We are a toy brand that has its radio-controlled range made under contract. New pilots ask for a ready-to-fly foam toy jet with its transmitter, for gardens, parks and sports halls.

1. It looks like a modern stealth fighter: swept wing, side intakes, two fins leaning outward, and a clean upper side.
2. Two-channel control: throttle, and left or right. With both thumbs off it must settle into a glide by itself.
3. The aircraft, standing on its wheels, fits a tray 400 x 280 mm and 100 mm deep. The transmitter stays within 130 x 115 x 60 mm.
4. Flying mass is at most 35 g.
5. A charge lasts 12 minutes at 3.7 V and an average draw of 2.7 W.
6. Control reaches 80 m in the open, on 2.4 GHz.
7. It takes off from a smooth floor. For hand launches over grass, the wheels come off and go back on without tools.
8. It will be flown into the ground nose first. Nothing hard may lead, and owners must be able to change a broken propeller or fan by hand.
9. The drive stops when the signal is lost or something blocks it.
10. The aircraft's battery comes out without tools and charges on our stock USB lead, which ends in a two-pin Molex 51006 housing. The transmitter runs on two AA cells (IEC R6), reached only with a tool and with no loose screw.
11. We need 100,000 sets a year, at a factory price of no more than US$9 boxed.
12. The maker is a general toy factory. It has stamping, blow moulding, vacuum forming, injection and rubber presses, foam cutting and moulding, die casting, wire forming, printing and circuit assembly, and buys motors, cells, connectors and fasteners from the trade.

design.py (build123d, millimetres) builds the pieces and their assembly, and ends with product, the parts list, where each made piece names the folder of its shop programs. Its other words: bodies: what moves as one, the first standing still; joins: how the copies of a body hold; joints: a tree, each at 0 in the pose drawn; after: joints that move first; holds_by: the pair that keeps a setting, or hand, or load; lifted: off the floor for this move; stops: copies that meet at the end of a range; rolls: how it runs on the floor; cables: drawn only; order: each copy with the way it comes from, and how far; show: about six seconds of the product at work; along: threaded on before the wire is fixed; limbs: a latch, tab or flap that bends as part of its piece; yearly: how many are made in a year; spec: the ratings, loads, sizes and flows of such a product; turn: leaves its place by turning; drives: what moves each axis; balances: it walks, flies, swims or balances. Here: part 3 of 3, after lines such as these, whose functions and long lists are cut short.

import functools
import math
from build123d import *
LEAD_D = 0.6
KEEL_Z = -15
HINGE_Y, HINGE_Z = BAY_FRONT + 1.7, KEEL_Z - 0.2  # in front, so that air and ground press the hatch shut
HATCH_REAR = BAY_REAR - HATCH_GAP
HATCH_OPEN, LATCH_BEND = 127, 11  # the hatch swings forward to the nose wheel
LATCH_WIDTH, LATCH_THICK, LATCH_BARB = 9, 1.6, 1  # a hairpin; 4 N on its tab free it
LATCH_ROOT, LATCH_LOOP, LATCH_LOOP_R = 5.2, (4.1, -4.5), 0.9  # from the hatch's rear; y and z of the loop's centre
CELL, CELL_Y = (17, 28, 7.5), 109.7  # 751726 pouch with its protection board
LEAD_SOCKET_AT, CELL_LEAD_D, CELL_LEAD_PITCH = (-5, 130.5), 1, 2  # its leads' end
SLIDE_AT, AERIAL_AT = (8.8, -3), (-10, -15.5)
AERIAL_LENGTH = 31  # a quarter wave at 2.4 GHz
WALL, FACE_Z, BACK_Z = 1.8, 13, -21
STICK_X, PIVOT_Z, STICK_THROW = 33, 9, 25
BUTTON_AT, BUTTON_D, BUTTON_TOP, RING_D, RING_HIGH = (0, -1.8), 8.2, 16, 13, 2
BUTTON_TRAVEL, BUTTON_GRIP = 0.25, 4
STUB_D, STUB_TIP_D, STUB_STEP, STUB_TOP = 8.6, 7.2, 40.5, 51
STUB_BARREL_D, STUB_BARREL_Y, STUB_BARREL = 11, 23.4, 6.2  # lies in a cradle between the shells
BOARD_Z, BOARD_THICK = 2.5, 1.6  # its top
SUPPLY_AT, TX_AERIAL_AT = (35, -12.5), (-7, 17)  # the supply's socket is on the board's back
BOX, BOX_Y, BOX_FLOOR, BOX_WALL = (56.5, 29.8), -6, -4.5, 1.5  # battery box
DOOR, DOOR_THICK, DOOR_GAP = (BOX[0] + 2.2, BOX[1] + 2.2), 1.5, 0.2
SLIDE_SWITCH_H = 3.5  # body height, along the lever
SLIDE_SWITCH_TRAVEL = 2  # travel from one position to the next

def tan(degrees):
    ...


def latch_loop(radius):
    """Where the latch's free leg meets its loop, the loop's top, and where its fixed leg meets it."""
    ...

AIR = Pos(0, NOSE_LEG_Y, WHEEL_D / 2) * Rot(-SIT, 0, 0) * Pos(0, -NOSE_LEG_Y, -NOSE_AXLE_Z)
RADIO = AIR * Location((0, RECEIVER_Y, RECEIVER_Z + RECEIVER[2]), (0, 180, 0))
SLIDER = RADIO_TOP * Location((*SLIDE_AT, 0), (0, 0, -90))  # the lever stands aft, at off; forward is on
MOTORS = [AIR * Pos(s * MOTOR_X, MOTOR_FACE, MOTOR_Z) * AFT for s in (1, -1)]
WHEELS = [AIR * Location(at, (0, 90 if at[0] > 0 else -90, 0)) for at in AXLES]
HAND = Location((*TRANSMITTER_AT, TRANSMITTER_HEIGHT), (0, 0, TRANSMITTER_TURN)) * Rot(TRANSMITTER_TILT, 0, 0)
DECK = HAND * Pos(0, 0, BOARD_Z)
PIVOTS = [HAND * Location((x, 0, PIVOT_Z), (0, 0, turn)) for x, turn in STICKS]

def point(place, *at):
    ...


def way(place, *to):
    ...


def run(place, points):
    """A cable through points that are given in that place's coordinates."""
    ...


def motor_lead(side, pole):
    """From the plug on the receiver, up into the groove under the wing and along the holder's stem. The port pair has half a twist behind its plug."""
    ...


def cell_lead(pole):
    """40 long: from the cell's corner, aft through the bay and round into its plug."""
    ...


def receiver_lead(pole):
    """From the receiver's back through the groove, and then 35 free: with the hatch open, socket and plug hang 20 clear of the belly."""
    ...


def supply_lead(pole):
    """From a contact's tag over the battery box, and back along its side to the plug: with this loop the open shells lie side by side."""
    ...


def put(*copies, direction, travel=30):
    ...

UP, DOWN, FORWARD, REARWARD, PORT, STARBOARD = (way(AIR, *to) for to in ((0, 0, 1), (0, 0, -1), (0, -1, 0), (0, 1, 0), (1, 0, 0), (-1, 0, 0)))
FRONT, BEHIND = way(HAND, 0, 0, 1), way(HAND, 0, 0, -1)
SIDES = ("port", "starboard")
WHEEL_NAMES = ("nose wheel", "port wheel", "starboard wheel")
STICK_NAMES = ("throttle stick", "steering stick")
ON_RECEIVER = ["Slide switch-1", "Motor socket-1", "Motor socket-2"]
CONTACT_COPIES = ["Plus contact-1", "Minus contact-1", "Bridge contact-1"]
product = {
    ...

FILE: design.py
    "joints": [
        *[{"name": f"{side} propeller", "type": "hinge", "on": "airframe", "moves": f"{side} propeller", "at": point(place, 0, 0, 0), "axis": axis}
          for side, place, axis in zip(SIDES, MOTORS, (REARWARD, FORWARD))],
        *[{"name": name, "type": "hinge", "on": "airframe", "moves": name, "at": point(place, 0, 0, 0), "axis": PORT}
          for name, place in zip(WHEEL_NAMES, WHEELS)],
        {"name": "hatch", "type": "hinge", "on": "airframe", "moves": "hatch", "at": point(AIR, 0, HINGE_Y, HINGE_Z), "axis": STARBOARD, "range": [0, HATCH_OPEN],
         "after": {"latch": LATCH_BEND}, "lifted": True, "holds_by": ["Hatch-1", "Bay frame-1"]},
        {"name": "switch", "type": "slide", "on": "airframe", "moves": "switch", "at": point(SLIDER, 0, 0, SLIDE_SWITCH_H / 2), "axis": FORWARD,
         "range": [0, SLIDE_SWITCH_TRAVEL]},
        # A spring inside each module centres its stick, which keeps no other setting
        *[{"name": name, "type": "hinge", "on": "airframe", "moves": name, "at": point(place, 0, 0, 0), "axis": way(place, sense, 0, 0),
           "range": [-STICK_THROW, STICK_THROW],
           "holds_by": [f"Stick lever-{k}", f"Stick module-{k}"]} for k, (name, place, sense) in enumerate(zip(STICK_NAMES, PIVOTS, (-1, 1)), 1)],
        {"name": "button", "type": "slide", "on": "airframe", "moves": "button", "at": point(DECK, *BUTTON_AT, 3), "axis": BEHIND, "range": [0, BUTTON_TRAVEL]},
    ],
    # The whole hairpin bends, not only its free leg
    "limbs": [{"name": "latch", "of": "Hatch-1", "axis": STARBOARD, "range": [0, LATCH_BEND],
               "box": [[-LATCH_WIDTH / 2 - 0.1, HATCH_REAR - LATCH_LOOP[0], KEEL_Z - 0.1], [LATCH_WIDTH / 2 + 0.1, HATCH_REAR + LATCH_BARB + 0.1, LATCH_LOOP[1]]],
               "at": point(AIR, 0, *latch_loop(LATCH_LOOP_R + LATCH_THICK / 2)[0])}],
    "stops": [{"joint": "hatch", "at": 0, "between": ["Hatch-1", "Lower fuselage-1"]}, {"joint": "hatch", "at": HATCH_OPEN, "between": ["Hatch-1", "Wheel-1"]}],
    # Direct drive: 0.36 mN m at 30,000 rpm, and 0.9 stalled. Level flight takes 0.35 mN m at 23,000 rpm; full throttle climbs with 0.11 N of thrust in all.
    # Standing, the motors are dragged down to 24,000 rpm and 0.5 mN m, and push with 0.24 N.
    # At full throttle each can sheds 1.8 W at 0.033 W/K, and runs 55 K above the air without its guard.
    "drives": [{"joint": f"{side} propeller", "by": [f"Motor-{k}", f"Motor shaft-{k}"], "rated": 0.00036, "peak": 0.0009, "speed": 30000 * 6, "brake": False}
               for k, side in enumerate(SIDES, 1)],
    "balances": True,
    "rolls": {"along": [0, -1, 0], "wheels": [[name, f"Wheel-{k}"] for k, name in enumerate(WHEEL_NAMES, 1)]},
    # Aircraft: the cell's rail, 3.7 V and 1.6 A at full throttle (3 A as the motors start), comes from its protection board through the plug on flying leads.
    #   Each motor (0.8 A, 1.5 A stalled) hangs on it by its own pair of leads and PicoBlade plug, switched by an AO3400A (5.7 A) with a Schottky diode.
    #   Both plugs have plus on pin 1 (red to port, white to starboard) and the switched return on pin 2 (blue, black).
    #   Red and white go to opposite terminals of the two like motors, so each turns its own way in either socket.
    #   Both return through a 47 milliohm shunt, which the controller reads for each in turn. Its limit follows the throttle and the cell's voltage,
    #   a fifth over what a free propeller takes (0.96 A at full throttle and 3.7 V), so that it also finds a blocked motor that is hot or on a low cell.
    #   Half a second over the limit stops both until the throttle is shut. The blocked motor warms by 4 K meanwhile.
    #   The slide switch feeds the 3.0 V rail (MCP1700, 25 mA) of controller, radio, gyro and lamp; off, the gates are pulled down and both motors stop.
    #   There are no brakes or encoders; the gyro is on the board, and the aerial lies in the hollow of the back, away from the motor leads.
    # Transmitter: two AA cells, 3 V and 20 mA, come from the contacts through the PH plug to the board and its resettable fuse.
    #   Both sticks' potentiometers, the button and the lamp are soldered to it and go to its controller; the aerial runs up the stub.
    "cables": [
        *[{"d": LEAD_D, "finish": f"{colour} plastic", "through": motor_lead(side, pole)}
          for side, pole, colour in ((1, 1, "red"), (1, -1, "blue"), (-1, 1, "white"), (-1, -1, "black"))],
        *[{"d": CELL_LEAD_D, "finish": f"{colour} plastic", "through": lead(pole)}
          for lead in (cell_lead, receiver_lead, supply_lead) for pole, colour in ((1, "red"), (-1, "black"))],
        # the two aerials, whose far ends are open
        {"d": LEAD_D, "finish": "white plastic", "through": run(RADIO,
                [(*AERIAL_AT, 0), (*AERIAL_AT, -3), (AERIAL_AT[0] - 1, AERIAL_AT[1] - 1.5, -6.3), (AERIAL_AT[0] - 2, AERIAL_AT[1] - 6, -7.5),
                 (AERIAL_AT[0] - 2, AERIAL_AT[1] + 5.5 - AERIAL_LENGTH, -7.5)])},
        {"d": LEAD_D, "finish": "white plastic", "through": run(HAND,
                [(*TX_AERIAL_AT, BOARD_Z), (*TX_AERIAL_AT, BOARD_Z + 1), (-5, 18.3, BOARD_Z + 2.4), (-1.5, 20, BOARD_Z - 0.2), (0, STUB_BARREL_Y, 0),
                 (0, STUB_STEP + 1, 0)])},
    ],
    "order": [
        {"put": ["Upper body-1"]},
        {"group": "port drive", "steps": [{"put": ["Motor holder-1"]}, put("Motor-1", "Motor shaft-1", direction=DOWN),
                                          put("Motor guard-1", direction=REARWARD), put("Port propeller-1", direction=REARWARD)]},
        put("@port drive", direction=DOWN),
        {"group": "starboard drive", "steps": [{"put": ["Motor holder-2"]}, put("Motor-2", "Motor shaft-2", direction=DOWN),
                                               put("Motor guard-2", direction=REARWARD), put("Starboard propeller-1", direction=REARWARD)]},
        put("@starboard drive", direction=DOWN),
        # The upper body lies on its back: the motors are plugged in in the open, and all leads are glued into their grooves before the belly goes on.
        # Before that, too, the steering is tried on a test cell: right stick speeds up the port motor.
        {"group": "receiver", "steps": [{"put": ["Receiver-1"]}, put("Slide switch-1", "Slide lever-1", direction=DOWN), put(*ON_RECEIVER[1:], direction=DOWN)]},
        put("@receiver", direction=DOWN),
        put("Motor plug-1", "Motor plug-2", direction=REARWARD, travel=10),
        {"group": "belly", "steps": [{"put": ["Lower fuselage-1"]}, put("Gear socket-1", "Gear socket-2", direction=DOWN)]},
        put("@belly", direction=DOWN),
        {"put": ["Flight cell-1"], "path": [way(AIR, 0, CELL[1], 0), way(AIR, 0, 0, -30)]},
        {"group": "connector", "steps": [{"put": ["Lead socket-1"]}, put("Cell plug-1", direction=REARWARD, travel=10)]},
        put("@connector", direction=DOWN),
        {"group": "bay", "steps": [{"put": ["Bay frame-1"]}, put("Hatch-1", direction=UP)]},
        put("@bay", direction=DOWN),
        put("Port fin-1", "Starboard fin-1", direction=UP),
        put("Nose cone-1", direction=FORWARD),
        {"group": "nose gear", "steps": [{"put": ["Nose leg-1"]}, put("Wheel-1", direction=PORT, travel=15), put("Wheel cap-1", direction=PORT, travel=10)]},
        put("@nose gear", direction=DOWN),
        {"group": "main gear", "steps": [{"put": ["Main leg-1"]}, put("Wheel-2", direction=PORT, travel=15), put("Wheel cap-2", direction=PORT, travel=10),
                                         put("Wheel-3", direction=STARBOARD, travel=15), put("Wheel cap-3", direction=STARBOARD, travel=10)]},
        put("@main gear", direction=DOWN),
        {"group": "transmitter", "steps": [
            {"put": ["Front shell-1"]},
            {"group": "stick board", "steps": [
                {"put": ["Transmitter board-1"]}, put("Stick module-1", "Stick lever-1", direction=FRONT),
                put("Stick module-2", "Stick lever-2", direction=FRONT),
                put("Tact switch-1", "Tact plunger-1", direction=FRONT), put("Lamp-1", direction=FRONT), put("Battery socket-1", direction=BEHIND),
                put("Stick skirt-1", "Stick skirt-2", "Button-1", direction=FRONT)]},
            put("@stick board", direction=BEHIND, travel=40),
            put(*[f"Screw-{k}" for k in range(1, 5)], direction=BEHIND),
            put("Antenna stub-1", direction=BEHIND),
            # The plug's leads are soldered to the tags in the open rear shell, which then lies beside the front one while the plug goes in.
            {"group": "back", "steps": [{"put": ["Rear shell-1"]}, put("Insert-1", *CONTACT_COPIES, direction=BEHIND)]},
            put("Battery plug-1", direction=way(HAND, 0, -1, 0), travel=6),
            put("@back", direction=BEHIND),
            put(*[f"Screw-{k}" for k in range(5, 9)], direction=BEHIND),
            put("Thumb cap-1", "Thumb cap-2", direction=FRONT),
            put("AA cell-1", "AA cell-2", direction=BEHIND),
            put("Retaining washer-1", direction=BEHIND),
            {"put": ["Battery door-1"], "turn": {"at": point(HAND, 0, BOX_Y - DOOR[1] / 2, BACK_Z + 1), "axis": way(HAND, -1, 0, 0), "angle": 8},
             "path": [way(HAND, 0, 3, -3 * tan(8)), way(HAND, 0, 0, -20)]},
            put("Door screw-1", direction=BEHIND)]},
        put("@transmitter", direction=[0, 0, 1]),
    ],
    "show": [
        {"move": {"button": BUTTON_TRAVEL, "switch": SLIDE_SWITCH_TRAVEL}, "seconds": 0.4},
        {"move": {"button": 0, "throttle stick": -STICK_THROW}, "seconds": 0.6},
        {"move": {"throttle stick": STICK_THROW, "port propeller": 1080, "starboard propeller": 1080, "roll": 30}, "seconds": 1.4},
        {"move": {"steering stick": STICK_THROW, "port propeller": 3240, "starboard propeller": 2520, "roll": 110}, "seconds": 1.4, "steady": True},
        {"move": {"steering stick": -STICK_THROW, "port propeller": 4680, "starboard propeller": 4680, "roll": 200}, "seconds": 1.4, "steady": True},
        {"move": {"steering stick": 0, "throttle stick": 0, "port propeller": 5400, "starboard propeller": 5400, "roll": 230}, "seconds": 1},
    ],
    # At FOAM_DENSITY the four foam pieces weigh 10 g, and the aircraft 32 g.
    "spec": {"grams": 32 + 115, "volts": 3.7, "watts": 2.7, "run_hours": 0.2},
}
